A rental firm hires out underwater inspection drones to harbour masters, fish farmers and boat owners. The customer carries the drone to the water, lowers it on its tether and steers it from a phone by its live picture. Few have flown one before. Units get dropped on quays, dragged over gunwales, left in the sun and stored wet, and they go from a lake to the sea within a day. The firm's staff repair them, so worn parts should be easy to reach.

The drone must hold its place beside a wall and move ahead, sideways, up and down. It must stay upright without the pilot's help and come up by itself if it fails. Hands and ropes must be kept off the propellers. Units and batteries also travel by passenger aircraft.

The firm keeps its reels and surface units. Their 4 mm tether holds one twisted pair of 0.14 mm² wires and an aramid core that breaks at 1 kN; the link is HomePlug AV.

This is a premium product. Reliability comes before price, but repairs must stay affordable.

| Need | Target or limit |
|---|---|
| Yearly number | 400 |
| Depth | 150 m |
| Speed ahead | 1.5 m/s |
| Running time, mostly slow inspection | 2 h |
| Light | 3,000 lm |
| Looking up and down while holding place | 25° each way |
| Length, width, height (transport case) | 550 × 300 × 400 mm |
| Mass in air | 9.5 kg |
| Battery, for air travel | 100 Wh |
| Battery change | 5 min, no tools |
| Floating, fresh water to sea | level within 3°, at most 100 g light |
| Snatch on the tether | 250 N |
| Jerk on whatever it is carried by | 250 N |
| Sideways knock on its widest part | 85 N |

The designer's answer:

**What the tether and the aircraft decide**

The tether can't feed motors. A pair of 0.14 mm² has a quarter of an ohm per metre of cable, so it carries data only and the energy travels on board. The 100 Wh limit then sizes the pack. Eight 18650 cells, four in series by two, give 8 × 3.6 V × 3 Ah = 86 Wh; twelve would give 130 Wh and stay on the ground. Over two hours 86 Wh is 43 W on average, so the hull has to be slim and must not spend power on staying upright.

At 150 m the sea presses with 1,025 × 9.81 × 150 = 1.51 MPa. That is the other governing load.

**A tall hull that rights itself**

I could drive all six motions with six or more thrusters. But the pack gives 25 A however many motors share it, and each motor brings another driver, plug and seal. I use four and let weight do the rest: foam high, battery low. Buoyancy acts about 38 mm above the weight, so the hull resists tilting with 8.42 × 9.81 × 0.038 = 3.1 N m at 90°.

Two thrusters push ahead at x ±81, one pushes vertically in a duct through the hull and one sideways in a tunnel. The rear nozzles are 95 mm across. Side by side they need 190 mm and the hull is only about 145 wide, so they stand out on arms and set the width of 257. The rear propellers have opposite hands. With equal hands, 2 × 0.3 N m would roll the drone by 11°.

Since nothing pitches the hull, the camera tilts instead, 30° each way about the dome's centre. It weighs about 46 g with its cradle. Even 10 mm off the axis that needs 0.0045 N m, and a sub-micro servo gives 0.02 rated. The tilt is inside the dry housing and needs no seal.

**Two dry housings on one plate**

One large housing for camera and lamp would put the light beside the lens, where it lights up every particle in front of it. I separate them: camera axis at z 266, lamp at z 71. Both housings bolt to a 6 mm web plate of 6061, which also carries the ducts, the front cover and the shells. A link tube with a 14 mm bore joins them and passes the finished loom with its plugs.

The housings are turned and milled from 6061-T6 and anodised, which suits 400 a year without casting tools.

- Camera barrel, 104 outside and 5 thick: 1.51 × 52 / 5 = 16 MPa.
- Camera lid, 10 thick over a 92 bore: 1.24 × 1.51 × 46² / 10² = 40 MPa. Three times that at a hole is still under half the yield.
- Lamp window, 10 mm of polycarbonate over a 65 bore: 20 MPa.
- Dome, 4 mm thick at radius 46: 9 MPa.

The battery tube, 70 outside, is welded to the lower flange. Depth presses every face joint closed, so the twelve M4 bolts only squeeze O-rings and take handling.

**Thrusters that run wet**

A dry motor needs a shaft seal that holds 15 bar in sand and salt. I flood the motor instead: potted stator, stainless shaft, polymer bushes wetted by the sea, and a propeller straight on the rotor. Only the lead's plug is sealed, by two O-rings.

At 1.5 m/s I estimate the drag from 0.065 m² of front and a coefficient of 0.6: 0.5 × 1,025 × 1.5² × 0.065 × 0.6 = 45 N, without the tether. Each rear propeller should give about 27 N at 3,200 rpm for its rated 0.3 N m, so 54 N for 200 W at the shafts. The pack's 360 W covers that, but not four motors at full power, so the controller shares the current. The thrust bears on about 53 mm² of bush flange: 0.5 MPa at 1.2 m/s. That will wear, and the bushes are service parts.

**The path of a snatch**

Hung on the shells, the tether would pull them apart. A woven grip takes the pull outside the hull and hands it to a shackle and a pad eye at z 172, the height of the rear thrust, so that drag doesn't tip the nose. Two M3 screws lead it through the arms into ribbed bosses of the rear duct. A 5 mm stainless U-bolt round the duct takes it to the web plate. Its legs see 125 / 14.2 = 9 MPa in tension at their threads; bending where the duct goes oval is more, an estimated 135 MPa against a yield of 205.

**Skin and moulds**

Shells, front cover and battery cover are moulded in ASA, which stands the sun, with 2.5 mm walls. Arms, guards and propellers are PA6-GF30 for stiffness; ducts and tunnel are ABS; bumpers and feet are bonded rubber. One arm moulding makes both the upper and the lower half. Thermoformed shells would need cheaper tools, but can't carry the forks, screw bosses and seam fingers. The price is 23 moulds for 400 drones a year.

Foam of 0.24 g/cm³ fills the hull above and ahead. From fresh water to sea the buoyancy changes by 8.25 × 25 = 206 g. Two stainless ballast plates of 120 g each weigh 209 g together in the sea, so both go in for the sea, one for brackish water and none for a lake.

Cells, stators, magnet rings, bushes, camera, servo, modem, sensors and connector inserts are bought.

**Leads, assembly and service**

The rear leads run inside the arms. Each thruster plug is 13.8 across and passes 18 mm openings in the motor mounts, so a thruster is replaced with its lead attached.

Both housings are bolted up first. Then the ducts, with thrusters and arms, slide over the battery tube. With the plugs and the battery closure in, the housings are vacuum-tested. Ballast, front foam and front cover follow, and the shells close with three screws from port. The battery and its cover go in last. Service runs backwards.

For a battery change, a thumb screw frees the rear cover and the fluted closure unscrews by hand in about nine turns. Its seals let go while 7 mm of thread still holds, so gas can't throw it. A spring presses the pack onto its plug, and a D-shaped neck lines it up first.

**Against the brief**

- Depth: the metal's sums hold; creep of the window and dome is to be worked out, then pressure-tested.
- Speed: not shown. Only 9 N is left for the tether, and each metre across the stream takes about 5 N; the length towed must be agreed and the thrust sized for it.
- Two hours: to be budgeted for lamp and thrusters, then tested. The lamp alone can take 29 of the 43 W, and at full power the pack lasts about a quarter of an hour.
- Light: not shown. Ten millimetres of polycarbonate take about a tenth, so six emitters of 550 lm would leave only 2,970. I specify emitters that still give 600 lm when hot, at the same current: 6 × 600 × 0.9 = 3,240, less what the housing's walls swallow, which is to be worked out and measured.
- View: met, 30° each way for 25°.
- Size: met, 485 × 257 × 354 mm in 550 × 300 × 400.
- Mass: met, 8.42 of 9.5 kg by the parts; I use 8.6 for loads.
- Battery: met, 86 of 100 Wh; to fly it must also pass UN 38.3. Change: no tools needed; the time is to be tested.
- Floating: 8.25 × 1.025 − 8.42 leaves 36 g in the sea, 40 g in a lake, and trim is estimated within 2°. To be tested on each unit, since one per cent more mass would sink it; the model still lacks trim weights to take out.
- Coming up by itself: missed with a leak, as 36 ml takes all the lift. It needs a weight to drop, or the firm's word that hauling will do.
- Snatch, hanging and handle jerk: to be tested, once the handle and forks are worked out.
- Side knock: about 2.5 MPa in the guard's spigot; its ribs and the clamped joint are to be worked out and tested.
- Holding place by a wall: to be tested.
- Drops: not shown; the firm must name a height to test from.
- Repairs: each rear propeller sits behind four screws, but bushes need shells and arms off; to be timed and costed.
- Cost: not costed. The moulds and machined housings weigh most.

Keeping hands and ropes off the propellers is missed in part. A finger or a thin line can pass the rear thrusters' guards and cages, whose windows are up to 20 mm wide. Before release they need ribs too close for a finger, though a thin line will still pass. That will cost thrust, and ahead only 9 N is spare, so the ribs' section and spacing have to be worked out and tried in the water; the model still has the wider gaps.

The other two propellers are out of a finger's reach. The side grilles' vanes alone would leave windows 13 mm wide at the rim, so a hoop crosses them and no opening passes more than 7.7 mm. The vertical duct's two lower outlets are open, and the four struts of the motor's mount alone would leave 17 mm, so a hoop joins the struts and leaves gaps under 8 mm. Each hoop takes about 11% of its opening. That costs some thrust sideways and up and down, where no speed is set. A thin line still passes here too; the firm must say if it may. Other weak spots stay open: the dome's crown is level with its bezel, so it will get scratched unless the bezel is made longer; it changes by unscrewing the bezel. If the drag acts 10 mm off the thrust line, 54 N tips the hull by 10°, and the lone lateral propeller tips it by 5°; once both are measured, the thrust line may have to move for the first and the foam go higher for the second. Stainless screws in anodised aluminium rely on jointing compound and on rinsing until an anode is added.

design.py (build123d, millimetres) builds the pieces and their assembly, and ends with product, the parts list, where each made piece names the folder of its shop programs. Its other words: bodies: what moves as one, the first standing still; joins: how the copies of a body hold; joints: a tree, each at 0 in the pose drawn; springs: their two ends; order: each copy with the way it comes from, and how far; show: about six seconds of the product at work; yearly: how many are made in a year; spec: the ratings, loads, sizes and flows of such a product; drives: what moves each axis; tools: tool points with their payload; balances: it walks, flies, swims or balances; harnesses: wires and cables with their ends, holds and runs, cut to length. Part 1 of 4:

FILE: design.py
"""X to port, y aft from the nose, z up from the floor."""
import functools
import math

from build123d import *


# ---------------------------------------------------------------- axes
LENGTH, WIDTH, HEIGHT = 485, 257, 354
CAMERA_Z, LAMP_Z, BATTERY_Z, THRUST_Z = 266, 71, 53, 172
TUNNEL_Y, DUCT_Y, REAR_X = 153, 241, 81
LATERAL_MOUNT_X, VERTICAL_MOUNT_Z, REAR_MOUNT_Y = -24, 152, 329  # faces that the motors stand on

# ---------------------------------------------------------------- fairing
WALL, DRAFT, SEAM_GAP = 2.5, 1, 0.5
NOSE_RAKE = [(-2, 360), (6, 208)]  # y, z: the plane of the camera ring
# y, root x, root z, tip x, tip z
UPPER_FIN = [(22, 44, 297, 47, 299), (50, 52, 301, 59, 304), (85, 60, 305, 69, 310), (132, 63, 307, 78, 316), (185, 65, 308, 82, 319),
             (260, 64, 308, 79, 318), (320, 58, 308, 72, 316), (380, 47, 308, 57, 314), (442, 28, 307, 31, 309)]
UPPER_FIN_T = 3.4
HULL_FIN = [(56, 44, 26, 47, 22), (85, 52, 24, 61, 11), (120, 57, 23, 69, 4), (160, 60, 22, 73, 3), (200, 62, 22, 75, 3)]
COVER_FIN = [(280, 62, 22, 74, 3), (320, 59, 23, 71, 3), (360, 54, 24, 66, 5), (400, 47, 26, 56, 13), (436, 38, 29, 41, 25)]
LOWER_FIN_T, BUMPER_T, BOND = 6, 2, 0.1
# y, half width, top
HANDLE = [(150, 3, 339), (165, 8, 344), (185, 11.5, 350), (215, 11.5, 353.5), (245, 11.5, 354), (275, 11.5, 353.5), (300, 11.5, 351.5), (320, 10, 346), (336, 4, 338)]
HANDLE_FOOT, HANDLE_BLEND, INLET_BEVEL = 336, 4, 1.4
HANDLE_SLOT = (240, 28, 2.4)  # y, length, width
DOWELS, DOWEL = [(212, 346.5), (272, 346.5)], (3, 3.5)  # y, z in the handle; diameter and length
FINGERS, FINGER_PITCH, FINGER = [(66, 1), (350, 1), (84, -1), (180, -1)], 10, (1.5, 4, 3)  # y, under the deck (1) or on the keel; thickness, height, reach past the seam
DECK_SLOTS = [(42, 331, 8, 26, 12), (135, 340, 3, 25, 12), (421, 332, -7, 13, 10)]  # y, z, slope, length, width
INLET = (49.5, 55, 52, 5.5, 2)  # half width, length ahead of and behind the duct's axis, fullness ahead and behind
WAIST_X, WAIST_R = 61, 43  # floor and end radius of the recess round the side grille
SIDE_HOOP = (29.5, 31.9)  # radii of the hoop across the side grille's vanes, which keeps fingers out
SIDE_GRILLE, HUB_DISH = (12, 39.5, 16, 2.4, (15, 20)), (9.5, 0.7)  # hub and rim radius, vanes, their width, and their sweep half way and at the rim; the hub's hollow
ARM_WINDOW = [(330, 37), (262, 33), (236, 27), (220, 13), (217, 0)]  # y, half height
OUTLET = [(198.2, 50), (199.5, 78), (205, 99), (220, 109), (241, 112), (262, 110), (276, 105.5), (280, 95)]  # y, z
COVER_Y, COVER_TOP = 284, [(284, 118), (330, 132)]  # the battery cover's front edge
PANEL_W, PANEL_H, PANEL_R, PANEL_Z = 98, 71, 12, 157.5  # the front cover's face
PANEL_BOW = [(0, 11), (25, 12.8), (40, 16), (52, 23)]  # x, y
TONGUE_Z = (119, 196)  # the shells' front tabs slide straight into the front cover and have no snap
LAMP_HOLE_R = 44
BUMPER_EDGE = [(0, 70), (24, 72), (50, 78), (66, 61), (105, 51), (198, 50)]  # y, z
COVER_BUMPER_EDGE = [(COVER_Y + SEAM_GAP, 50), (400, 48), (466, 46), (495, 46)]
# y, z, x of the head's seat, screw length, way the pocket opens (up, down or not at all)
SHELL_SCREWS = [(136, 333, 22, 30, 1), (130, 10.5, 22, 30, -1), (469, 281, 12, 20, 0)]
BOSS_D, POCKET_D, POCKET_FLARE = 9, 8.6, {1: 5, -1: 1}
TETHER_D, GRIP_SLEEVE, GRIP_CUFF, GRIP_EYE = 4, (34, 114), 10, (4.4, 10, 5)  # the woven sleeve's ends behind the shackle's pin, and its whipped cuffs; its thimble's bore, outside and width
SHACKLE_WIRE, SHACKLE_W, SHACKLE_L = 4, 16, 16  # over the eyes; inside, from the bow to the pin
SHACKLE_BOW = SHACKLE_L + SHACKLE_WIRE - (SHACKLE_W - SHACKLE_WIRE) / 2  # from the pin to the bow's centre
PAD_EYE, PAD_LOOP, PAD_Y = (64, 16, 3), (5, 8.5, 4), 301  # plate; the loop's wire, radius and centre's height; its land on the arms
CLIP_W, CLIP_T, CLIP_D, CLIP_REACH, CLIP_TURN = 9, 1, 6.6, 7, 35  # band, both tabs, loop, screw to cable, slant
STAY_D, STAY_Z, STAY_END, STAY_THREAD = 5, 217.5, 88, 12
KNOB_Y, KNOB_D, KNOB_H, KNOB_STEM, KNOB_THREAD, KNOB_RIM, WING = 474, 34, 10, 13, 10, 2, (4, 3)  # the thumb screw's seat, head, stem, thread and rim, and its wing's width and foot
FOAM_DENSITY = 0.24  # g/cm3: rigid closed-cell polyurethane that bears twice the rated 15 bar
FOAM_Y, FOAM_Z, FOAM_GAP, FRONT_FOAM_Y = (127, 412), 227, 0.4, 22  # the side floats' rear end sets the trim
FOAM_RECESS_Y = (195, 163)  # the recess under each side float ends here: to port it passes the tether, to starboard it sets the buoyancy
FRONT_FOAM = (PANEL_W - 2 * WALL, PANEL_H - 2 * WALL - 1, PANEL_R - WALL)  # width, height and corner radius inside the front cover
LOBE_Y, LOBE_Z, LOBE_W, LOBE_R, LOBE_GAP = (37, 86), (80, 238), 108, 3, 1  # the front float's lobes round both housings
RIM_SLOT = (31, 9)  # the front cover's rims slide in under the lobes: x of the round end's centre, and height

# ---------------------------------------------------------------- ducts, arms and guards
DUCT_R = 39.5  # bore of the duct and of the tunnel
# z, half width, half length, fullness of the water's way, from the foot to the neck
DUCT_ROWS = [(-12, 190, 39, 6), (25, 180, 39, 6), (60, 160, 39, 5), (88, 115, 39, 3.4), (104, 70, 39, 2.5), (114, 47, 39.5, 2.1),
             (128, DUCT_R, DUCT_R, 2), (140, DUCT_R, DUCT_R, 2), (175, DUCT_R, DUCT_R, 2), (230, DUCT_R, DUCT_R, 2), (280, DUCT_R, DUCT_R, 2),
             (300, DUCT_R, DUCT_R, 2), (307, DUCT_R, DUCT_R, 2)]
BOWL_ROWS = [(309, 0.35), (314, 0.8), (324, 1), (336, 1), (350, 1)]  # z, share of the way from the bore to the inlet
DUCT_FOOT = [(0, 3), (30, 4.5), (51, 9), (65, 19), (72, 35), (73.5, 65), (68.5, 100), (62, 127)]  # x, z
SADDLE = [(0, 109), (29, 78), (38.5, 53), (46, 30), (65, 19)]  # x, z: parts the stream round the battery tube
DUCT_SCREWS = [(47, 224), (41, 17)]  # x, z, on both sides
TIE_SCREWS = (8, 203)  # x, z: duct to tunnel
LEAD_POST = (29.5, 194, 142)  # the rear leads are tied to it, on both sides
ARM_SCREW_DZ, YOKE_HOLE, BOSS_RIB = 26, 3.6, (1.8, 26, 295)  # the ribs at the yoke screws' bosses: thickness, half span, y of the crest
STAY_R = DUCT_R + WALL + STAY_D / 2 + 0.05
LEAD_D, LEAD_HOLE, VERTICAL_LEAD_Z, LATERAL_LEAD_X = 6, 8, 120, -19.5
PLUG_WAY, MOUNT_WAY_X, TUNNEL_WAY_X = 18, 5, -14.5  # a thruster's potted plug passes its mount and the wall of duct or tunnel
COVER_SEAT_Y, COVER_TONGUE, COVER_PIN = 289, (10, 6.7, 10.6), (61.2, 76)  # the battery cover's front rests on two tongues (x, from z, to z) and two pins
GRILLE_Z, GRILLE_H, SPIDER_H, LEDGE = 284, 7, 12, 1.5
SPIDER_HOOP = (27.5, 29.5, 8)  # radii and height: keeps fingers in the lower outlets off the propeller
KEYWAYS = (GRILLE_Z + GRILLE_H - 1.5, VERTICAL_MOUNT_Z - 1.5)
TUNNEL_HALF, TUNNEL_FEET = 58, (54, 28)  # half length; x and height above and below the axis of the feet
SADDLE_X, SADDLE_H, SADDLE_END = 42.8, 41, 298  # inside of the arms' saddle
# leading point x, y; trailing point x, y; half height
ARM_ROWS = [(30, 200, 16, 279, 37), (48, 208, 33, 285, 33), (68, 228, 47, 290, 28), (87, 256, 55, 294, 23.5), (98, 282, 59.5, 299, 21), (101, 305, 61, 305, 20)]
ARM_END_Y, ARM_POST_Y, POST_D, POST_FLOOR, POST_HOLE, CATCH_Y, BARB = 305, 297.5, 9.4, 3, 9.7, 202, 0.5
GUARD_SPIGOT = [(17.1, 0), (17.05, 3), (15.75, 12), (15.7, 15)]  # radius, depth: a land under each rib, so that the clamp doesn't wedge it out
CRADLE_Y, CRADLE_SQUEEZE, CRADLE_RELIEF = (291.3, 303.7), 0.03, (12, 0.3)  # the ribs are relieved at crown and seam (width, depth), and bear like a V block
CLAMP_GAP, CLAMP_HEEL_Y = 0.8, 215  # the arm halves meet only ahead of the heel, and stand so far apart at the guards for their screws to close
GUARD_R, NOZZLE_R, NOZZLE_Y, NOSE_R, TAIL_Y = 47.5, 43.2, (342, 387), 20, 416
GUARD_RIBS, RIB_T, RIB_BLEND, GUARD_SCREW_R = 12, 2, 3, 44.6

# ---------------------------------------------------------------- thruster, along its shaft from the mounting face
BASE_D, BASE_T, STEM_D, STEM_END = 36, 7, 12, 29
BUSH, BUSH_PRESS = (5, 7, 11, 1, 6), 0.05  # ISO 3547 flanged bush: bore, seat, flange, its thickness, length; oversize
STATOR_D, STATOR_Z = 28, (9, 28)
MAGNET_D, MAGNET_Z, BELL_Z = (28.8, 35), (9, 33), (31.3, 37)
SHAFT_D, SHAFT_PLAY, SHOULDER_D, SHAFT_Z, SHAFT_RELIEF = 5, 0.05, 10, (-7.5, 46.5), (38, 39.3)
COLLAR_D, COLLAR_T, END_PLAY = 12, 5.5, 0.1
MOUNT_R, MOUNT_ANGLES, STUB_W, LEAD_R = 10.5, (90, 180, 270), 8, 12.5
HUB_Z, HUB_R, HUB_SCREW_R = (17, 39.5), 19.7, 10
BLADES, BLADE_SPAN, PITCH, BLADE_Z = 3, 92, 60, 27
REAR_PROP_D, DUCT_PROP_D = 82, 76

# ---------------------------------------------------------------- pressure body
WEB_Y, WEB_T, WEB_HALF = 96, 6, 61
WEB_BACK = WEB_Y + WEB_T
WEB_NOTCH_Z, WEB_NOTCH, FORK_T, FORK_H, FORK_PLAY = (110, 215), (6, 11), 2, 18, 0.3
PANEL_SCREWS = [(x, z) for x in (-56, 56) for z in (127, 179)]
EAR_R, FLANGE_T, LID_EAR_T, SPIGOT_H = 5.2, 5, 7, 1.5
CAMERA_BOLT_R, CAMERA_FLANGE_R, CAMERA_SEAL, CAMERA_HOLE = 62, 58, 104, 98
LAMP_BOLT_R, LAMP_FLANGE_R, LAMP_SEAL, LAMP_HOLE = 55.5, 53.5, 96, 90
CORD, GROOVE_W, GROOVE_H = 2, 2.8, 1.5  # ISO 3601 face gland for 2 mm cord
CAMERA_D, CAMERA_BORE, CAMERA_FRONT, DOME_SEAT, DOME_SEAL = 104, 94, 22, 25, 76
DOME_R, DOME_T, DOME_Y, DOME_D, WINDOW_BORE = 46, 4, 51, 92, 65
BEZEL_D, BEZEL_Y, BEZEL_THREAD = 109, (5, 30), (100, 1.5)
LAMP_D, LAMP_BORE, LAMP_NOSE_D, LAMP_FRONT, LAMP_STEP = 92, 82, 84, 28, 51
WINDOW_D, WINDOW_Y, WINDOW_SEAL, RING_THREAD, LAMP_LEDGE = 76.6, (33, 43), 68, (78, 1), (53, 59)
LED_BOARD_D, LED_SCREW_R, LED_SCREW_ANGLES, CARRIER_T = 64, 28, (30, 150, 270), 2
LINK_Y, LINK_D, LINK_END_D, LINK_BORE, LINK_GLAND, LINK_SPIGOT, LINK_FLAT = 71, 22, 18.5, 14, (8.05, 1.4), 4.8, (23, 1)  # the bore passes a Micro-Fit 2x3 plug with its latch
LEAD_IN = (1.2, 30)  # a bore that an O-ring enters opens by so much, at this angle
LID_D, LID_H, LID_ROOM, LID_PAD, LID_BORE, CHARGE_FLAT = 113, 22, 12, 8, 92, 56
FLANGE_H, NECK_H, TUBE_FLOOR = 14, 38, 8
TUBE_D, TUBE_BORE, TUBE_END, TUBE_SEAL_D, CLOSURE_THREAD = 70, 58, 440, 65, (64, 1.5)
SEAL_BORE_L, CAMERA_DEPTH, NECK_SPIGOT = 13, 62, (66, 3)
# thread reliefs: radius of the floor, from, to
CAMERA_RELIEF, LAMP_RELIEF, BEZEL_RELIEF, TUBE_RELIEF, CLOSURE_RELIEF = (48.9, 65, 68), (39.2, 62, 60), (50.3, 9, 6), (32.2, 271, 268), (30.9, -14, -11)
PLUG_BORE, PLUG_SCREW, PLUG_LENGTH, PLUG_THREAD = 12, 10.2, 22, 9.2
SOCKET_DEPTH, NOSE_GAP = 9, 0.5  # a plug seats on its collar and its nose stays off the socket, so that neither clamp nor sea presses on the driver board
PLUG_NOSE = SOCKET_DEPTH - NOSE_GAP
PLUG_COLLAR, PLUG_TAIL, PLUG_CHAMBER, CLAMP_T, CLAMP_R = (13.8, 2), 11.8, 8.6, 5, (9, 3.9)
SOCKET_D, SOCKET_L, SOCKET_HEAD, SOCKET_SEAT = 11.6, 7.5, 2.5, (11.75, 10)
PLUG_R, PLUG_ANGLES = 36.5, {"port": 66, "vertical": 22, "lateral": -22, "starboard": -66}  # from the top, toward port
TETHER_PORT, DEPTH_PORT, VALVE_PORT, MODEM_AT, CAP_AT, CAP_SIZE = (16, -28), (-20, -28), (36, 10), (0, -3), (0, 22), (40, 40, 15)  # x and height from the camera's axis
CAP_SCREW, CAP_SEAL, CAP_ROOM, CHARGE_Y = 15.5, 28, 24, 109.5
BOARD_T, DRIVER_D, POWER_D, MAIN_D = 1.6, 84, 80, 88
SPACER_H, POWER_STANDOFF, MAIN_STANDOFF, CAMERA_STANDOFF = 2.5, 20, 38, 35
STACK_HOLES = [(-34, -9), (34, -9), (0, 35)]
MAIN_HOLES = [(-27, -8), (27, -8), (0, 28)]
CAMERA_HOLES = [(x, y) for x in (-14, 14) for y in (-14, 14)]
XT60, XT60_PITCH, XT60_SIGNAL = (15.6, 8.2, 16), 7.2, (-2.8, 1)  # XT60I housing and power pins; the signal pin's offset and hole
POWER_LINK, MAIN_LINK, LINK_PEG = (4, 16), (-4, -18), 4.3  # Micro-Fit sockets and their peg; they face sideways, into the loom's service loops
PACK_Y, SLEEVE_D, SLEEVE_BORE, CAP_D, CELL_D, CELL_L, CELL_PITCH = (110, 402), 56, 53, 57.4, 18.6, 65.2, 19.8  # IEC 18650 cells, largest size, without their tags
MODULE_Y, PROTECTION_Y, PROTECTION_D, STRAP_T, HOLDER_T, HOLDER_IN = (185, 320), 284.5, 52.8, 0.3, 3, 19
TAG_W, TAG_H, TAG_T = 6, 2.5, 0.3  # the cells' folded tags keep the iron's heat and the straps off the cans
KEY_R, KEY_FLAT, KEY_CORNER, KEY_PLAY, PACK_NOSE_L, CAP_SPIGOT = 28, 21, 10.5, 0.12, 36, 7.5  # the D-shaped neck clocks the pack before its plug meets
RAIL_R, RAIL_LAP, RAIL_SLOT = (17, 26.3), 21.5, HOLDER_T + 0.2  # two rails halve into the cell holders and the board
WIRE_NOTCHES = [(23.5, 0, 4.6), (6.5, 24.4, 2.5)]  # x, y, radius, and opposite
SPRING = (40, 2.5, 26, 43)  # outside, wire, fitted and free length
KEEPER_D, KEEPER_H = 39, 3  # the spring's end coil snaps in behind an O-ring of this bore, so far over the floor of its seat
PULL_RING = (33, 24.5, 3.2, 5)  # width, height, thickness and rim
BALLAST_Y, BALLAST_T, BALLAST_SCREW = 283.5, 5, (31, 18.5)
CHARGE_RECESS = (129, 62, 24, 65)  # y, length, height, floor

# ---------------------------------------------------------------- camera tilt, about the dome's centre
TILT_RANGE, CAMERA_SEAT, BEND_R = 30, 7, 2  # degrees each way; the camera's feet behind the axis; inside the bends
BRACKET_D, LENS_SLOT, LEG_X, LEG_W, LEG_ENDS = WINDOW_BORE - 1, (44, 24), 35, 15, (20.5, 7)  # the legs' inner faces, width, and ends behind the axis, to port and to starboard
SEAT_SIZE, SEAT_NOTCH, SEAT_HOLE = (37, 34), (20, 4), 12  # the cradle's back is notched to swing past the link socket
CHEEK_X, CHEEK_W, CHEEK_NOSE, SHEET_CORNER = 23.2, (26, 12), 5, 3  # the cheeks' outer faces, widths to port and to starboard, and ends ahead of the axis
TIE_X, LINK_TIE, TIE_SPAN, TIE_HOLE = -13.5, (23, MAIN_LINK[1]), 7, 3  # ties hold the camera's lead to the cradle, and the link loom to the main board, out of the cradle's way
SERVO, SERVO_SHAFT, SERVO_PLAY = (19, 8, 16), 4, 0.15  # sub-micro servo: length, width, height; its shaft from the front end; round it in its window
SERVO_LUGS, LUG_PITCH = (28, 1.2, 10), 24  # span, thickness, height over the servo's foot
SERVO_MIDDLE, SERVO_FOOT = SERVO[0] / 2 - SERVO_SHAFT, LEG_X + SERVO_LUGS[2]
HORN, HORN_R, HORN_HUB, HORN_PILOT, SPLINE_D = (5, 1.5), 10, (6.5, 4.5), (3.9, 1.2), 4  # its one arm points up, clear of the spacers; the head of its own screw centres the cradle
PIVOT, PIVOT_THREAD, PIVOT_HEAD = (4, 16), (3, 7), (7, 3, 2)  # shoulder screw like ISO 7379: diameter and length of each part, and the key
PIVOT_BUSH, KEY_HOLE = (PIVOT[0], 5.5, 9.5, 0.75, 4), 3.5  # sizes as BUSH; a driver reaches the servo's front screw through the starboard leg

M2_CLEAR, M3_CLOSE, M3_CLEAR, M4_CLEAR, M5_CLEAR, PILOT_22, PILOT_29, INSERT_HOLE = 2.4, 3.1, 3.4, 4.5, 5.5, 1.75, 2.3, 5
THREAD_PITCH = {2: 0.4, 3: 0.5, 4: 0.7, 5: 0.8, 8: 1.25, 10: 1.5}
STANDING = (Align.CENTER, Align.CENTER, Align.MIN)

# ---------------------------------------------------------------- hull lines
# The port half of the fairing: control points (x, y, z) of each line from bow to stern.
# Where a line lies at x < 0, the skin has closed on the centre plane.
HULL_LINES = {
    "past keel": [(-32, 42, 3), (-29, 43, 3), (-26, 45, 3), (-25, 52, 3), (-25, 66, 2), (-25, 100, 1), (-25, 150, 1), (-25, 205, 1),
                  (-25, 255, 1), (-25, 295, 2), (-25, 330, 3), (-25, 375, 5), (-25, 420, 7), (-25, 450, 10), (-25, 462, 12), (-30, 466, 13)],
    "keel": [(-30, 34, 8), (-14, 35, 8), (-2, 37, 7), (4, 45, 5), (8, 62, 4), (8, 100, 3), (8, 150, 3), (8, 205, 3),
             (8, 255, 3), (8, 295, 4), (8, 330, 5), (8, 375, 7), (6, 422, 9), (4, 455, 11), (-6, 470, 15), (-25, 472, 16)],
    "bottom": [(-30, 22, 20), (-8, 23, 20), (14, 25, 18), (28, 36, 14), (38, 58, 10), (46, 98, 7), (53, 150, 6), (56, 205, 6),
               (56, 255, 6), (55, 295, 7), (52, 330, 8), (46, 375, 10), (38, 424, 13), (28, 460, 16), (10, 478, 23), (-20, 481, 25)],
    "bilge": [(-30, 16, 40), (-6, 17, 40), (22, 18, 40), (46, 26, 38), (58, 50, 36), (67, 96, 33), (73, 150, 30), (76, 205, 28),
              (76, 255, 28), (73, 295, 28), (69, 330, 29), (62, 375, 30), (52, 425, 33), (41, 463, 36), (19, 485, 40), (-20, 489, 42)],
    "lower beam": [(-30, 14, 72), (-6, 15, 72), (25, 16, 72), (52, 22, 72), (62, 46, 72), (68, 96, 71), (72, 150, 69), (74, 205, 67),
                   (74, 255, 66), (71, 295, 65), (67, 330, 64), (60, 375, 64), (51, 425, 64), (41, 463, 64), (19, 485, 60), (-20, 489, 60)],
    "lower flank": [(-30, 12, 102), (-6, 13, 102), (26, 14, 102), (54, 20, 102), (62, 45, 102), (66, 96, 102), (69, 150, 102), (70, 205, 102),
                    (67, 255, 102), (56, 292, 102), (45, 325, 100), (38, 372, 96), (31, 422, 92), (24, 458, 87), (10, 477, 75), (-20, 480, 74)],
    "pod ridge": [(-30, 10, 128), (-6, 11, 128), (26, 12, 128), (54, 18, 128), (62, 45, 127), (66, 96, 126), (68, 150, 125), (68, 205, 124),
                  (62, 255, 123), (38, 291, 121), (10, 312, 117), (2, 365, 106), (0, 418, 100), (-3, 450, 96), (-12, 466, 88), (-28, 470, 86)],
    "lower waist": [(-30, 10, 156), (-6, 11, 156), (26, 12, 156), (54, 18, 156), (62, 45, 155), (66, 96, 153), (67, 150, 151), (66, 205, 149),
                    (57, 255, 147), (36, 292, 145), (2, 308, 143), (-35, 325, 138), (-45, 390, 130), (-45, 430, 128), (-45, 450, 126), (-45, 460, 126)],
    "upper waist": [(-30, 10, 185), (-6, 10, 185), (26, 12, 185), (54, 18, 186), (62, 45, 188), (66, 96, 191), (67, 150, 193), (66, 205, 195),
                    (57, 255, 197), (36, 292, 199), (2, 308, 201), (-35, 325, 206), (-45, 390, 212), (-45, 430, 216), (-45, 450, 220), (-45, 460, 222)],
    "chin": [(-16, -6, 212), (0, 8, 208), (28, 11, 204), (55, 18, 205), (62, 45, 210), (66, 96, 215), (68, 150, 219), (68, 205, 221),
             (60, 255, 222), (38, 292, 223), (8, 314, 225), (2, 368, 229), (0, 420, 236), (-2, 452, 243), (-10, 466, 250), (-28, 470, 252)],
    "tail bottom": [(26, -10, 219), (30, 6, 213), (42, 12, 215), (57, 22, 220), (62, 48, 226), (66, 96, 231), (69, 150, 234), (71, 205, 235),
                    (69, 255, 235), (59, 295, 233), (48, 330, 233), (39, 375, 236), (30, 424, 243), (20, 460, 253), (4, 478, 263), (-22, 481, 266)],
    "upper flank": [(50, -10, 238), (52, 5, 236), (55, 14, 235), (59, 26, 238), (62, 50, 245), (67, 96, 251), (71, 150, 255), (73, 205, 256),
                    (72, 255, 256), (69, 295, 256), (64, 330, 256), (56, 375, 258), (43, 425, 263), (29, 464, 271), (9, 484, 280), (-20, 488, 282)],
    "upper beam": [(60, -10, 266), (61, 3, 266), (61, 14, 266), (61, 28, 268), (63, 52, 274), (67, 96, 280), (71, 150, 284), (74, 205, 286),
                   (73, 255, 286), (70, 295, 286), (65, 330, 286), (57, 375, 287), (44, 425, 289), (30, 465, 292), (10, 487, 295), (-20, 491, 296)],
    "shoulder": [(51, -10, 294), (53, 1, 296), (55, 14, 299), (57, 28, 302), (61, 52, 306), (66, 96, 310), (70, 150, 312), (72, 205, 313),
                 (71, 255, 313), (67, 295, 313), (62, 330, 313), (54, 375, 313), (41, 425, 312), (27, 462, 311), (8, 479, 310), (-20, 483, 310)],
    "deck edge": [(28, -10, 316), (30, 0, 319), (35, 14, 323), (41, 28, 327), (46, 52, 332), (51, 96, 337), (54, 150, 340), (56, 205, 341),
                  (54, 255, 341), (50, 295, 341), (44, 330, 341), (36, 375, 339), (25, 420, 336), (14, 450, 331), (0, 461, 327), (-22, 464, 326)],
    "roof": [(0, -10, 324), (0, 0, 327), (2, 14, 332), (5, 28, 339), (10, 52, 349), (14, 96, 360), (16, 150, 366), (16, 205, 368),
             (16, 255, 368), (14, 295, 368), (10, 330, 366), (6, 372, 362), (0, 410, 356), (-8, 432, 349), (-16, 440, 345), (-28, 443, 343)],
    "past roof": [(-28, -10, 316), (-30, 0, 319), (-30, 14, 327), (-30, 28, 338), (-28, 52, 353), (-25, 96, 368), (-25, 150, 376), (-25, 205, 380),
                  (-25, 255, 380), (-25, 295, 380), (-25, 330, 378), (-25, 368, 374), (-27, 400, 368), (-30, 418, 362), (-33, 425, 358), (-38, 428, 356)],
}
DECK_CROWN = [(-30, 319), (20, 330), (80, 337), (150, 341), (230, 342), (310, 341), (390, 337), (450, 329), (500, 319)]  # y, z on the seam
DECK_CAMBER = [(-12, 0), (8, 0), (30, 3), (55, 9), (80, 19)]  # x, fall below the crown


# ---------------------------------------------------------------- places
def forward(x, y, z):
    """A piece's z points forward, its y up."""
    return Location(Plane((x, y, z), x_dir=(1, 0, 0), z_dir=(0, -1, 0)))


def aft(x, y, z):
    """A piece's z points aft, its y up."""
    return Location(Plane((x, y, z), x_dir=(-1, 0, 0), z_dir=(0, 1, 0)))


def abeam(x, y, z, way=1):
    """A piece's z points to port (1) or to starboard (-1), its y up."""
    return Location(Plane((x, y, z), x_dir=(0, way, 0), z_dir=(way, 0, 0)))


FLIP = Rot(0, 180, 0)
THRUSTERS = {  # z along the shaft, x toward the lead
    "port": Location(Plane((REAR_X, REAR_MOUNT_Y, THRUST_Z), x_dir=(-1, 0, 0), z_dir=(0, 1, 0))),
    "starboard": Location(Plane((-REAR_X, REAR_MOUNT_Y, THRUST_Z), x_dir=(1, 0, 0), z_dir=(0, 1, 0))),
    "vertical": Location(Plane((0, DUCT_Y, VERTICAL_MOUNT_Z), x_dir=(0, -1, 0), z_dir=(0, 0, 1))),
    "lateral": Location(Plane((LATERAL_MOUNT_X, TUNNEL_Y, THRUST_Z), x_dir=(0, 1, -1), z_dir=(1, 0, 0))),
}


# ================================================================ shared shapes
def side_plane(x):
    """Sketches lie in (y, z) and grow to port."""
    return Plane.YZ.offset(x)


def frame_plane(y):
    """Sketches lie in (x, z) and grow forward."""
    return Plane.XZ.offset(-y)


def polar(r, angle):
    return r * math.cos(math.radians(angle)), r * math.sin(math.radians(angle))


def lean(depth, angle=DRAFT):
    return depth * math.tan(math.radians(angle))


def outline(points, plane=Plane.XY, radius=0):
    """A closed sketch through points; a point with a third number has a corner of that radius."""
    with BuildSketch(plane) as sketch:
        with BuildLine():
            Polyline([p[:2] for p in points], close=True)
        make_face()
        for p in points:
            if r := p[2] if len(p) > 2 else radius:
                fillet(sketch.vertices().sort_by_distance((*p[:2], 0))[0], r)
    return sketch.sketch


def profile(points):
    """The half section (r, z) of a round piece."""
    return outline(points, Plane.XZ)


def pin(start, way, length, d, draft=0.5):
    """A boss or core pin, d across at its start, that narrows along way (or widens, with a negative draft)."""
    return Solid.make_cone(d / 2, d / 2 - lean(length, draft), length, Plane(start, z_dir=way))


def bore(start, way, length, d):
    return Solid.make_cylinder(d / 2, length, Plane(start, z_dir=way))


def pilot(start, way, depth):
    """A cored hole for a thread-forming screw of 2.9."""
    return pin(start, way, depth, PILOT_29)


def block(x, y, z):
    return Solid.make_box(x[1] - x[0], y[1] - y[0], z[1] - z[0], Plane((x[0], y[0], z[0])))


def faired(points, steps=4):
    """Points and tangents along the cubic B-spline of a control polygon."""
    past = lambda a, b: tuple(2 * u - v for u, v in zip(a, b))
    p, out = [past(points[0], points[1]), *points, past(points[-1], points[-2])], []
    for k in range((len(points) - 1) * steps + 1):
        i = min(k // steps, len(points) - 2)
        t = k / steps - i
        span = list(zip(*p[i:i + 4]))
        point = [(a * (1 - t) ** 3 + b * (3 * t ** 3 - 6 * t * t + 4) + c * (3 * t * (1 + t - t * t) + 1) + d * t ** 3) / 6 for a, b, c, d in span]
        tangent = [(b - a) * (1 - t) ** 2 + (c - b) * (1 + 2 * t - 2 * t * t) + (d - c) * t * t for a, b, c, d in span]
        out.append((point, tangent))
    return out


def net(lines):
    """Points and normals of the surface that a set of lines spans."""
    return [[(Vector(p), Vector(along).cross(Vector(across)).normalized())
             for (p, across), (along, _) in zip(faired([s[0] for s in station]), faired([s[1] for s in station]))]
            for station in zip(*map(faired, lines))]


def skin(points, offset):
    return Face.make_surface_from_array_of_points([[p + n * offset for p, n in row] for row in points], tol=0.03, min_deg=3)


def trimmed(solid, face, inside):
    """The part of a solid that lies on the same side of a face as the point inside."""
    return next(s for s in solid.split(face, keep=Keep.ALL) if s.is_inside(inside))


@functools.cache
def hull_net():
    return net(HULL_LINES.values())


@functools.cache
def deck(offset):
    return skin(net([[(x, y, z - fall) for y, z in DECK_CROWN] for x, fall in DECK_CAMBER[::-1]]), offset)


def deck_height(x, y):
    return deck(0).find_intersection_points(Axis((abs(x), y, 0), (0, 0, 1)))[0][0].Z


@functools.cache
def hull(offset=0):
    """The port half of the fairing as one solid, grown by offset."""
    foot = NOSE_RAKE[1][0]
    corners = [*NOSE_RAKE, (foot, -5), (LENGTH + 10, -5), (LENGTH + 10, NOSE_RAKE[0][1])]
    stock = Solid.extrude(Face(Wire.make_polygon([(0, y, z) for y, z in corners])), (79, 0, 0))
    return trimmed(trimmed(stock, deck(offset), (20, 200, 200)), skin(hull_net(), offset), (20, 200, 200))


def both_sides(half):
    return half.fuse(half.mirror(Plane.YZ))


def fin(rows, thickness):
    """A blade with a round edge, lofted from bow to stern along the hull."""
    with BuildPart() as blade:
        for y, x0, z0, x1, z1 in rows:
            along = Vector(x1 - x0, z1 - z0).normalized() * (thickness / 2)
            across, root, tip = Vector(-along.Y, along.X), Vector(x0, z0), Vector(x1, z1)
            with BuildSketch(frame_plane(y)):
                with BuildLine():
                    Polyline(tip + across, root + across, root - across, tip - across)
                    ThreePointArc(tip - across, tip + along, tip + across)
                make_face()
        loft()
    return blade.part


def handle(inset=0):
    """The port half of the carrying handle, or the room in it."""
    with BuildPart() as bar:
        for y, half, top in HANDLE:
            half, top = half - inset, max(top - inset, HANDLE_FOOT + 0.5)
            with BuildSketch(frame_plane(y)):
                with BuildLine():
                    Bezier((-1, top), (0.75 * half, top - 0.3), (half, top - 0.25 * (top - HANDLE_FOOT)), (half + 0.3, HANDLE_FOOT))
                    Polyline((half + 0.3, HANDLE_FOOT), (-1, HANDLE_FOOT), (-1, top))
                make_face()
        loft()
    return bar.part


def handle_roots():
    """The hollow blends from the deck up to both ends of the handle."""
    with BuildPart() as roots:
        for rows in (HANDLE[:3], [(DUCT_Y + INLET[2] + 1, *HANDLE[-3][1:]), *HANDLE[-2:]]):
            for y, half, top in rows:
                z = min(deck_height(half, y), top - HANDLE_BLEND)
                with BuildSketch(frame_plane(y)):
                    with BuildLine():
                        blend = Bezier((0.75 * half, z + HANDLE_BLEND - 0.5), (half, z), (half + 2 * HANDLE_BLEND, z - 3))
                        Polyline(blend @ 1, (0.75 * half, z - 3), blend @ 0)
                    make_face()
            loft()
    return roots.part


def waist(grow=0):
    """The recess that runs aft from the side grille."""
    with BuildPart() as recess:
        for x in (WAIST_X - grow, 76):
            with BuildSketch(side_plane(x)), Locations((TUNNEL_Y + 70, THRUST_Z)):
                SlotCenterToCenter(140, 2 * (WAIST_R + x - WAIST_X + grow * math.sqrt(2)))
        loft(ruled=True)
    return recess.part


def ring_points(half_x, half_y, fullness, way):
    """Control points (x, y) of half a duct section, ahead of (-1) or behind (1) its axis, and a little past the seam."""
    step = 22.5
    swell = 3 / (2 + math.cos(math.radians(step)))
    rays = [polar(1, k * step) for k in range(-2, 11)]
    reach = [swell / (abs(c) ** fullness + abs(s) ** fullness) ** (1 / fullness) for c, s in rays]
    return [(way * half_x * c * r, DUCT_Y + way * half_y * s * r) for (c, s), r in zip(rays, reach)]


def inlet_points(way):
    return ring_points(INLET[0], INLET[1 + (way > 0)], INLET[3 + (way > 0)], way)


def deck_openings():
    """The inlet beside the handle, the three slots on the seam and the handle's vent."""
    rim = [p for way in (-1, 1) for p, _ in faired(inlet_points(way), 1)[2:10]]
    with BuildPart() as openings:
        wide = [(x * (k := 1 + 2 * INLET_BEVEL / INLET[0]), DUCT_Y + (y - DUCT_Y) * k) for x, y in rim]
        rings = [[(*p, 322) for p in rim], [(*p, deck_height(*p) - INLET_BEVEL) for p in rim], [(*p, deck_height(*p) + INLET_BEVEL) for p in wide], [(*p, 360) for p in wide]]
        add(Solid.make_loft([Wire(Edge.make_spline(ring, periodic=True, parameters=list(range(len(ring) + 1)))) for ring in rings], ruled=True))
        split(bisect_by=side_plane(HANDLE[4][1] + 0.5))
        for y, z, slope, length, width in DECK_SLOTS:
            with BuildSketch(Plane(Location((0, y, z), (slope, 0, 0))).offset(-4)):
                SlotOverall(length - 2, width - 2, rotation=90)
            extrude(amount=6, taper=-20)
        with BuildSketch(Plane.XY.offset(HEIGHT - 5)), Locations((0, HANDLE_SLOT[0])):
            SlotOverall(*HANDLE_SLOT[1:], rotation=90)
        extrude(amount=7, taper=-2)
    return openings.part


def shell_openings():
    """What the shell leaves free for the front cover, lamp, outlet, battery cover and arm."""
    with BuildPart() as openings:
        with BuildSketch(frame_plane(34)):
            with Locations((0, PANEL_Z)):
                RectangleRounded(PANEL_W + 2 * SEAM_GAP, PANEL_H + 2 * SEAM_GAP, PANEL_R + SEAM_GAP)
            with Locations((0, LAMP_Z)):
                Circle(LAMP_HOLE_R)
        extrude(amount=27)
        with BuildSketch(side_plane(-1)):
            edge = COVER_Y - SEAM_GAP
            with BuildLine():
                Spline(OUTLET)
                Polyline(OUTLET[-1], (edge, OUTLET[-1][1]), *[(y - SEAM_GAP, z + SEAM_GAP) for y, z in COVER_TOP], (500, COVER_TOP[1][1]), (500, -8), (OUTLET[0][0], -8), OUTLET[0])
            make_face()
            with BuildLine():
                window = [(y, THRUST_Z + h) for y, h in ARM_WINDOW] + [(y, THRUST_Z - h) for y, h in ARM_WINDOW[-2::-1]]
                Spline(window[1:-1], tangents=[(-1, 0), (1, 0)])
                Polyline(window[-2], window[-1], window[0], window[1])
            make_face()
        extrude(amount=80)
    return openings.part


def screw_pocket(y, z, seat, way, grow=0):
    """The channel that a shell screw is driven through."""
    with BuildPart() as pocket:
        with BuildSketch(side_plane(seat - grow)), Locations((y, z)):
            Circle(POCKET_D / 2 + grow)
            if way:
                half = POCKET_D / 2 + grow
                mouth = half + POCKET_FLARE[way]
                Polygon((-half * way, 0), (half * way, 0), (mouth * way, 14 * way), (-mouth * way, 14 * way), align=None)
        extrude(amount=45, taper=0 if way > 0 else -DRAFT)
    return pocket.part


# ================================================================ fairing
def grille_vane():
    hub, rim, _, width, (middle, tip) = SIDE_GRILLE
    with BuildSketch() as vane:
        SlotArc(Edge.make_three_point_arc((hub - 1, 0), polar((hub + rim) / 2, middle), polar(rim + 1, tip)), width)
    return vane.sketch


@functools.cache
def bare_shell():
    """What both side shells share, as the port one."""
    (hub, rim, vanes, *_), vane = SIDE_GRILLE, grille_vane()
    with BuildPart() as fittings:
        for z in WEB_NOTCH_Z:  # a fork that fills a notch in the web plate's edge and carries the body
            mouth = side_plane(WEB_HALF - WEB_NOTCH[0] + 2 * FORK_PLAY)
            with BuildSketch(mouth), Locations((WEB_Y + WEB_T / 2, z)), GridLocations(WEB_T + FORK_T + 2 * FORK_PLAY, 0, 2, 1):
                Rectangle(FORK_T, FORK_H)
            extrude(amount=13, taper=-0.6)
            with BuildSketch(mouth), Locations((WEB_Y + WEB_T / 2, z)):
                Rectangle(WEB_T + FORK_T + 2 * FORK_PLAY, FORK_H + 6)
            extrude(amount=2, taper=35, mode=Mode.SUBTRACT)
            with BuildSketch(mouth), Locations((WEB_Y + WEB_T / 2, z)), GridLocations(0, WEB_NOTCH[1] - FORK_T - 2 * FORK_PLAY, 1, 2):
                Rectangle(WEB_T + 2 * FORK_T, FORK_T)
            extrude(amount=13, taper=-0.6)
        for z in TONGUE_Z:
            extrude(outline([(10, z - 0.8), (24, z - 0.8), (24, z + 0.8), (10, z + 0.8)], side_plane(10)), amount=50, dir=(1, 0, 0), taper=-0.6)
        add(hull(-WALL / 2), mode=Mode.INTERSECT)
    with BuildPart() as shell:
        add(hull())
        add(waist(), mode=Mode.SUBTRACT)
        add(fin(UPPER_FIN, UPPER_FIN_T))
        add(handle() & block((0, 20), (0, LENGTH), (0, 400)))
        add(handle_roots())
        add(hull(-WALL) - waist(WALL), mode=Mode.SUBTRACT)
        add(trimmed(handle(WALL), deck(0.2).rotate(Axis((0, 0, HANDLE_FOOT), (0, 1, 0)), -4), (2, DUCT_Y, HEIGHT - 6)), mode=Mode.SUBTRACT)
        add(deck_openings(), mode=Mode.SUBTRACT)
        add(shell_openings(), mode=Mode.SUBTRACT)
        with BuildSketch(Plane((WAIST_X - WALL - 1, TUNNEL_Y, THRUST_Z), x_dir=(0, 1, 0), z_dir=(1, 0, 0))) as windows:
            Circle(rim)
            Circle(SIDE_HOOP[1], mode=Mode.SUBTRACT)
            Circle(SIDE_HOOP[0])
            Circle(hub, mode=Mode.SUBTRACT)
            with PolarLocations(0, vanes):
                add(vane, mode=Mode.SUBTRACT)
            fillet(windows.vertices(), 0.8)
        extrude(amount=WALL + 2, mode=Mode.SUBTRACT)
        add(pin((WAIST_X + 0.5, TUNNEL_Y, THRUST_Z), (-1, 0, 0), HUB_DISH[1] + 0.5, 2 * HUB_DISH[0] + 1, 45), mode=Mode.SUBTRACT)
        add(fittings.part)
    return shell.part


def seam_fingers(shift):
    """Ribs that reach past the seam and under the other shell's wall, by turns from each side"""
    thickness, height, reach = FINGER
    with BuildPart() as fingers:
        for y, way in FINGERS:
            y += shift
            wall = way * max(way * p.Z for p, _ in hull(-WALL).find_intersection_points(Axis((1, y, 0), (0, 0, 1))))
            with BuildSketch(side_plane(0), mode=Mode.PRIVATE) as root, Locations((y, wall)):
                Rectangle(thickness, 2 * height)
            add(extrude(root.sketch, amount=45, taper=-0.6, mode=Mode.PRIVATE) & hull(-WALL / 2))
            tip = [(0.5, 0.2), (-reach / 2, 0.2), (-reach, 1.2), (-reach, height - 1), (0.5, height - 0.1)]
            extrude(outline([(x, wall - way * h) for x, h in tip], frame_plane(y)), amount=thickness / 2 - 0.1, both=True)
    return fingers.part


def dowel_bosses(d):
    return [pin((0, y, z), (1, 0, 0), 12, d, -0.6) & handle(WALL / 2) for y, z in DOWELS]


def make_port_shell():
    with BuildPart() as bosses:
        for y, z, seat, _, way in SHELL_SCREWS:
            add(pin((0, y, z), (1, 0, 0), seat, BOSS_D - 0.6, -0.6))
            add(screw_pocket(y, z, seat, way, 2))
        add(hull(-WALL / 2), mode=Mode.INTERSECT)
    with BuildPart() as shell:
        add(bare_shell())
        add(bosses.part)
        add([seam_fingers(0), *dowel_bosses(DOWEL[0] + 1)])
        for y, z in DOWELS:
            dowel = pin((0, y, z), (-1, 0, 0), DOWEL[1], DOWEL[0], DRAFT)
            add(dowel.chamfer(0.6, None, dowel.faces().sort_by(Axis.X)[0].edges()))
        for y, z, seat, _, way in SHELL_SCREWS:
            add(screw_pocket(y, z, seat, way), mode=Mode.SUBTRACT)
            add(pin((0, y, z), (1, 0, 0), seat + 1, M4_CLEAR + 0.4), mode=Mode.SUBTRACT)
    return shell.part


def charge_recess(grow=0):
    """Finger room round the charging cap"""
    y, length, height, floor = CHARGE_RECESS
    with BuildPart() as recess:
        with BuildSketch(side_plane(floor - grow)), Locations((y, CAMERA_Z)):
            SlotOverall(length + grow, height + grow)
        extrude(amount=14, taper=-30)
    return recess.part

def make_starboard_shell():
    with BuildPart() as bosses:
        for y, z, *_ in SHELL_SCREWS:
            add(pin((0, y, z), (1, 0, 0), 65, BOSS_D, -0.6))
        with BuildSketch(side_plane(1)), Locations(SHELL_SCREWS[2][:2]):  # a rib ties the tail's boss to its tip
            Rectangle(20, FINGER[0], align=(Align.MIN, Align.CENTER))
        extrude(amount=30, taper=-0.6)
        add(hull(-WALL / 2), mode=Mode.INTERSECT)
        for y, z, *_ in SHELL_SCREWS:
            add(bore((0, y, z), (1, 0, 0), 10, INSERT_HOLE), mode=Mode.SUBTRACT)
            add(pin((10, y, z), (1, 0, 0), 32, INSERT_HOLE, 0.6), mode=Mode.SUBTRACT)
    with BuildPart() as shell:
        add(bare_shell())
        add(bosses.part)
        add([seam_fingers(FINGER_PITCH), *dowel_bosses(DOWEL[0] + 2.6)])
        add([pin((0, y, z), (1, 0, 0), DOWEL[1] + 2, DOWEL[0] + 0.1, DRAFT) for y, z in DOWELS], mode=Mode.SUBTRACT)
        add(charge_recess(WALL) & hull(-WALL / 2))
        add(charge_recess(), mode=Mode.SUBTRACT)
        add(bore((55, CHARGE_Y, CAMERA_Z), (1, 0, 0), 15, CHARGE_CAP_D + 1.5), mode=Mode.SUBTRACT)
        mirror(about=Plane.YZ, mode=Mode.REPLACE)
    return shell.part


def below(edge, floor=-8, span=(-1, 90)):
    """All that lies under an edge (y, z) of the side view."""
    with BuildPart() as region:
        extrude(outline([*edge, (edge[-1][0], floor), (edge[0][0], floor)], side_plane(span[0])), amount=span[1] - span[0], dir=(1, 0, 0))
    return region.part


def lamp_funnel(grow=0):
    return pin((0, LAMP_FRONT - SEAM_GAP + (0 if grow else 0.1), LAMP_Z), (0, -1, 0), 21, 2 * (35.5 + grow), -17)


@functools.cache
def make_port_bumper():
    edge = [BUMPER_EDGE[0], *[(y, z, 14) for y, z in BUMPER_EDGE[1:-1]], BUMPER_EDGE[-1]]
    with BuildPart() as bumper:
        add(hull(BUMPER_T))
        add(fin(HULL_FIN, LOWER_FIN_T))
        add(below(edge) + bore((0, 0, LAMP_Z), (0, 1, 0), 30, 2 * LAMP_HOLE_R + 5), mode=Mode.INTERSECT)
        add(hull(BOND) - lamp_funnel(2.4), mode=Mode.SUBTRACT)
        add(lamp_funnel(), mode=Mode.SUBTRACT)
        y, z, seat, _, way = SHELL_SCREWS[1]
        add(screw_pocket(y, z, seat, way), mode=Mode.SUBTRACT)
        add(bore((seat + 40, y, z), (1, 0, 0), 20, POCKET_D), mode=Mode.SUBTRACT)
    return bumper.part


def make_starboard_bumper():
    with BuildPart() as bumper:
        mirror(make_port_bumper(), about=Plane.YZ)
    return bumper.part


def pod(offset, edge):
    """The hull round the battery tube, on both sides, under an edge of the side view."""
    return both_sides(hull(offset) & below(edge))


def make_battery_cover():
    with BuildPart() as cover:
        half = hull(0) & below([*COVER_TOP, (500, COVER_TOP[1][1])])
        add(both_sides(half - trimmed(block((-1, SEAM_GAP), (COVER_Y - 1, 500), (BATTERY_Z - 26, 140)), skin(hull_net(), -SEAM_GAP), (0, 450, 130))))
        add(pod(-WALL, [(COVER_Y - 5, 140), (LENGTH, 140)]) - pin((0, KNOB_Y - WALL, BATTERY_Z), (0, 1, 0), 15, KNOB_D + 6, -3), mode=Mode.SUBTRACT)
        add(pin((0, KNOB_Y, BATTERY_Z), (0, 1, 0), 15, KNOB_D + 2, -3), mode=Mode.SUBTRACT)
        add(pin((0, KNOB_Y - 1, BATTERY_Z), (0, -1, 0), KNOB_Y - 1 - TUBE_END - 6, KNOB_STEM + 6))
        add(pin((0, KNOB_Y + 1, BATTERY_Z), (0, -1, 0), 32, KNOB_STEM + 1.1), mode=Mode.SUBTRACT)
    return cover.part


def make_cover_bumper():
    edge = [COVER_BUMPER_EDGE[0], *[(y, z, 8) for y, z in COVER_BUMPER_EDGE[1:-1]], COVER_BUMPER_EDGE[-1]]
    with BuildPart() as bumper:
        add(hull(BUMPER_T))
        add(fin(COVER_FIN, LOWER_FIN_T))
        add(below(edge), mode=Mode.INTERSECT)
        add(hull(BOND), mode=Mode.SUBTRACT)
        add(trimmed(block((-1, SEAM_GAP), (COVER_Y - 1, 500), (-8, 50)), skin(hull_net(), BUMPER_T - SEAM_GAP), (0, 495, 0)), mode=Mode.SUBTRACT)
        add(bore((0, TUBE_END, BATTERY_Z), (0, 1, 0), 60, KNOB_D + 12), mode=Mode.SUBTRACT)
        mirror(about=Plane.YZ)
    return bumper.part


KNOB_REACH, KNOB_TAPPED = KNOB_Y - TUBE_END + 3.5, 10.5
KNOB_RELIEF = (4, 12 - KNOB_REACH, 15 - KNOB_REACH)
THUMB_SCREW = [(0, -KNOB_REACH), (KNOB_RELIEF[0], -KNOB_REACH), (KNOB_THREAD / 2, 1 - KNOB_REACH), (KNOB_THREAD / 2, KNOB_RELIEF[1]), KNOB_RELIEF[:2], KNOB_RELIEF[::2], (KNOB_STEM / 2, KNOB_RELIEF[2]), (KNOB_STEM / 2, 0),
               (KNOB_D / 2, 0), (KNOB_D / 2, KNOB_H - 3), (KNOB_D / 2 - 6, KNOB_H), (0, KNOB_H)]


def finger_pockets():
    with BuildSketch(Plane.XY.offset(WING[1])) as pockets:
        Circle(KNOB_D / 2 - KNOB_RIM)
        Rectangle(WING[0], KNOB_D, mode=Mode.SUBTRACT)
        fillet([v for v in pockets.vertices() if abs(v.Y) > 1], 3.2)
    return pockets.sketch


def make_thumb_screw():
    with BuildPart() as screw:
        revolve(profile(THUMB_SCREW), Axis.Z)
        extrude(finger_pockets(), amount=KNOB_H, mode=Mode.SUBTRACT)
    return screw.part


def float_rooms(recess_end):
    """What the float leaves free for the duct and its bowl, the lid's fittings and the tether"""
    rim = [p for way in (-1, 1) for p, _ in faired(inlet_points(way), 1)[2:10]]
    with BuildPart() as rooms:
        with BuildSketch(Plane(Location((0, 0, 298), (0, -DRAFT, 0)))):
            with BuildLine():
                Spline([(1.1 * x - 1, DUCT_Y + 1.08 * (y - DUCT_Y) * (1 - abs(x) / 2000)) for x, y in rim], periodic=True)
            make_face()
        extrude(amount=50, dir=(0, 0, 1))
        add(bore((-1, DUCT_Y, 200), (0, 0, 1), 140, 2 * (DUCT_R + WALL + 1.2)))
        for width, ys, zs in ((31, (120, 143), (200, 345)), (47, (120, 145), (263, 289)), (53, (120, recess_end), (200, 246)), (29, (270, 306), (200, 236)), (42, (344, 366), (331, 350))):
            with BuildSketch(side_plane(-1)), Locations((sum(ys) / 2, sum(zs) / 2)):
                RectangleRounded(ys[1] - ys[0], zs[1] - zs[0], 5)
            extrude(amount=width + 1, taper=2)
    return rooms.part


def side_float(recess_end):  # as the port one
    (front, back), k = FOAM_Y, lean(80, 2)
    with BuildPart() as foam:
        for x, inset in ((0, 0), (80, k)):
            add(outline([(front + inset, FOAM_Z + inset), (back - inset, FOAM_Z + inset), (back - inset, 350),
                         (148 + inset, 350), (148 + inset, 324 - inset), (front + inset, 324 - inset)], side_plane(x)))
        loft(ruled=True)
        add(hull(-WALL - FOAM_GAP), mode=Mode.INTERSECT)
        add(float_rooms(recess_end), mode=Mode.SUBTRACT)
        add(charge_recess(WALL + 1), mode=Mode.SUBTRACT)
    return foam.part


def make_port_float():
    return side_float(FOAM_RECESS_Y[0])


def make_starboard_float():
    with BuildPart() as foam:
        mirror(side_float(FOAM_RECESS_Y[1]), about=Plane.YZ)
    return foam.part


def float_lobes():
    """The front float's section where it stands out of the front cover; it slides on past the bezel and the lamp housing."""
    (x, slot), height = RIM_SLOT, FRONT_FOAM[1]
    with BuildSketch(Plane.XY.offset(WEB_Y - LOBE_Y[1])) as lobes:
        with Locations((0, sum(LOBE_Z) / 2 - PANEL_Z)):
            RectangleRounded(LOBE_W, LOBE_Z[1] - LOBE_Z[0], LOBE_R)
        Rectangle(LOBE_W, height + 2 * slot, mode=Mode.SUBTRACT)
        Rectangle(2 * x, height + 2 * slot)
        with GridLocations(2 * x, height + slot, 2, 2):
            Circle(slot / 2, mode=Mode.SUBTRACT)
        for z, d in ((CAMERA_Z, BEZEL_D), (LAMP_Z, LAMP_D)):
            with Locations((0, z - PANEL_Z)):
                Circle(d / 2 + LOBE_GAP, mode=Mode.SUBTRACT)
        RectangleRounded(*FRONT_FOAM)
    return lobes.sketch


def make_front_float():  # from the web plate forward
    with BuildPart() as foam:
        with BuildSketch():
            RectangleRounded(*FRONT_FOAM)
        extrude(amount=WEB_Y - FRONT_FOAM_Y)
        extrude(float_lobes(), amount=LOBE_Y[1] - LOBE_Y[0])
        with BuildSketch():
            Rectangle(LINK_D + 2, HEIGHT)
        extrude(amount=WEB_Y - LINK_Y + LINK_D / 2 + 1, mode=Mode.SUBTRACT)
    return foam.part


def make_ballast():
    with BuildPart() as plate:
        with BuildSketch() as blank:
            add(outline([(-60, 62, 4), (-60, 27, 10), (-41, 11.2, 10), (41, 11.2, 10), (60, 27, 10), (60, 62, 4)]))
            with Locations((0, BATTERY_Z + 10)):
                SlotCenterToCenter(20, TUBE_D + 3, rotation=90, mode=Mode.SUBTRACT)
            fillet([v for v in blank.vertices() if v.Y > 61 and abs(v.X) < 40], 2)
            with Locations([(s * BALLAST_SCREW[0], BALLAST_SCREW[1]) for s in (-1, 1)]):
                Circle(M4_CLEAR / 2, mode=Mode.SUBTRACT)
        extrude(amount=BALLAST_T)
    return plate.part


def panel_box(inset, back):
    """The front cover's body from its bowed face back to y = back."""
    bow = [(x, y + inset * (1 + x / 250)) for x, y in PANEL_BOW]
    with BuildPart() as box:
        with BuildSketch(frame_plane(back)), Locations((0, PANEL_Z)):
            grow = lean(back - 20, 0.7) - inset
            RectangleRounded(PANEL_W + 2 * grow, PANEL_H + 2 * grow, PANEL_R + grow)
        extrude(amount=back, taper=0.7)
        with BuildSketch():
            with BuildLine():
                Spline([(-x, y) for x, y in bow[:0:-1]] + bow)
                Polyline(bow[-1], (bow[-1][0], 200), (-bow[-1][0], 200), (-bow[-1][0], bow[-1][1]))
            make_face()
        extrude(amount=HEIGHT, mode=Mode.INTERSECT)
    return box.part


def panel_gap():
    """The front cover is open above and below, where the link tube passes."""
    with BuildPart() as gap:
        extrude(outline([(-31, 36, 4), (31, 36, 4), (36, WEB_Y + 1), (-36, WEB_Y + 1)], Plane.XY.offset(110)), amount=100, dir=(0, 0, 1))
    return gap.part


def make_front_cover():
    with BuildPart() as cover:
        add(panel_box(0, WEB_Y))
        with BuildSketch(frame_plane(WEB_Y)):
            with Locations((0, PANEL_Z)):
                RectangleRounded(2 * WEB_HALF, PANEL_H, 3)
            with Locations([(s * (TUNNEL_FEET[0] + 6), THRUST_Z - TUNNEL_FEET[1]) for s in (-1, 1)]):
                SlotOverall(19, 7, mode=Mode.SUBTRACT)
        extrude(amount=WALL)
        for s in (-1, 1):
            for z in (135, 153, 171):  # gussets
                gusset = [[(s * 48, z - h), (s * x, z - h), (s * x, z + h), (s * 48, z + h)] for x, h in ((60, 1.1), (48.5, 0.7))]
                loft([outline(gusset[0], frame_plane(WEB_Y - 1)), outline(gusset[1], frame_plane(WEB_Y - 26))], ruled=True)
        for z, way in zip(TONGUE_Z, (-1, 1)):  # a T block takes the shells' tabs
            tee = [(8, -4.5), (8, 1.4), (22, 1.4), (22, 3.2), (-22, 3.2), (-22, 1.4), (-8, 1.4), (-8, -4.5), (-6, -4.5), (-6, 1.4), (6, 1.4), (6, -4.5)]
            extrude(outline([(x, z + way * h) for x, h in tee], frame_plane(17)), amount=10, dir=(0, 1, 0), taper=-0.6)
            add(block((-22.5, 22.5), (27, 29), sorted((z - way * 4.5, z + way * 3.6))))
        add(panel_box(WALL, WEB_Y + 1), mode=Mode.SUBTRACT)
        add(panel_gap(), mode=Mode.SUBTRACT)
        for x, z in PANEL_SCREWS:
            add(bore((x, WEB_Y, z), (0, -1, 0), WALL, M3_CLEAR), mode=Mode.SUBTRACT)
    return cover.part


# ================================================================ ducts, arms and guards
@functools.cache
def duct_net(way):
    bore_ring, inlet_ring = ring_points(DUCT_R, DUCT_R, 2, way), inlet_points(way)
    rings = [[(x, y, z) for x, y in ring_points(a, b, n, way)] for z, a, b, n in DUCT_ROWS]
    rings += [[(x + (u - x) * share, y + (v - y) * share, z) for (x, y), (u, v) in zip(bore_ring, inlet_ring)] for z, share in BOWL_ROWS]
    return net(rings)


def duct_plane(way, depth=0):
    """Sketches lie in (x, z), depth from the duct's seam, and grow away from it."""
    return Plane((0, DUCT_Y + way * depth, 0), x_dir=(-way, 0, 0), z_dir=(0, way, 0))


@functools.cache
def duct_body(way, offset):
    """Half of the water's way, from the bowl to the outlets, grown by offset."""
    stock = block((-80, 80), sorted((DUCT_Y, DUCT_Y + way * 70)), (-2, 345))
    return trimmed(stock, skin(duct_net(way), offset), (0, DUCT_Y + way * 10, 200))


def duct_sides(way, grow=0):
    """The hull's section at the outlets, which the duct ends flush with."""
    foot = [(x + grow * (x > 0), z - grow * (z < 20)) for x, z in DUCT_FOOT]
    with BuildPart() as sides:
        for depth, k in ((0, 0), (70, lean(70))):
            rim = [(x - k * x / 70, z + k * (z < 30)) for x, z in foot]
            with BuildSketch(duct_plane(way, depth)):
                with BuildLine():
                    Spline([(-x, z) for x, z in rim[:0:-1]] + rim)
                    Polyline(rim[-1], (rim[-1][0], 360), (-rim[-1][0], 360), (-rim[-1][0], rim[-1][1]))
                make_face()
        loft(ruled=True)
    return sides.part


def duct_saddle(way, inset=0):
    """The ridge over the battery tube and the floors of both outlets."""
    with BuildPart() as saddle:
        for depth in (0, 45):
            k = lean(depth) - inset
            top, shoulder, side, hollow, lip = [(x + k * u, z + k * v) for (x, z), (u, v) in zip(SADDLE, ((0, 1.4), (0.7, 0.7), (1, 0), (0.8, 0.6), (0.3, 1)))]
            with BuildSketch(duct_plane(way, depth)):
                with BuildLine():
                    Line(top, shoulder)
                    Spline(shoulder, side, hollow, lip, tangents=[(29, -31), (1, -0.25)])
                    Polyline(lip, (85, lip[1] - 5), (85, -5), (0, -5))
                    mirror(about=Plane.YZ)
                make_face()
        loft(ruled=True)
    return saddle.part


def duct_pockets(way):
    """Cored from outside: the battery tube's seat, and the hollows over and beside it."""
    with BuildPart() as pockets:
        add(pin((0, DUCT_Y, BATTERY_Z), (0, way, 0), 45, TUBE_D + 0.4, -0.6))
        with BuildSketch(duct_plane(way, WALL)) as hollows:
            add(outline([(0, 105.5), (-19, 85), (19, 85)]))
            low = [(0, 6.3), (30, 7.8), (49, 11.6), (57, 18), (47, 24.5), (40, 33), (36, 46)]
            add(outline([(-x, z) for x, z in low[:0:-1]] + low))
            with Locations((0, BATTERY_Z)):
                Circle(TUBE_D / 2 + 3.1, mode=Mode.SUBTRACT)
            fillet([v for v in hollows.vertices() if v.Y > 35 or abs(v.X) > 55], 1)
        extrude(amount=43, taper=-0.55)
    return pockets.part


def duct_ledges():
    """Ridges above and below the grille and the motor's spider."""
    with BuildPart() as ledges:
        for z, way in ((GRILLE_Z, -1), (GRILLE_Z + GRILLE_H, 1), (VERTICAL_MOUNT_Z - SPIDER_H, -1), (VERTICAL_MOUNT_Z, 1)):
            revolve(profile([(DUCT_R + 1, z), (DUCT_R - LEDGE, z + way * 0.3), (DUCT_R - LEDGE, z + way * 1.4), (DUCT_R + 1, z + way * 3)]), Axis.Z)
    return ledges.part.moved(Location((0, DUCT_Y, 0)))
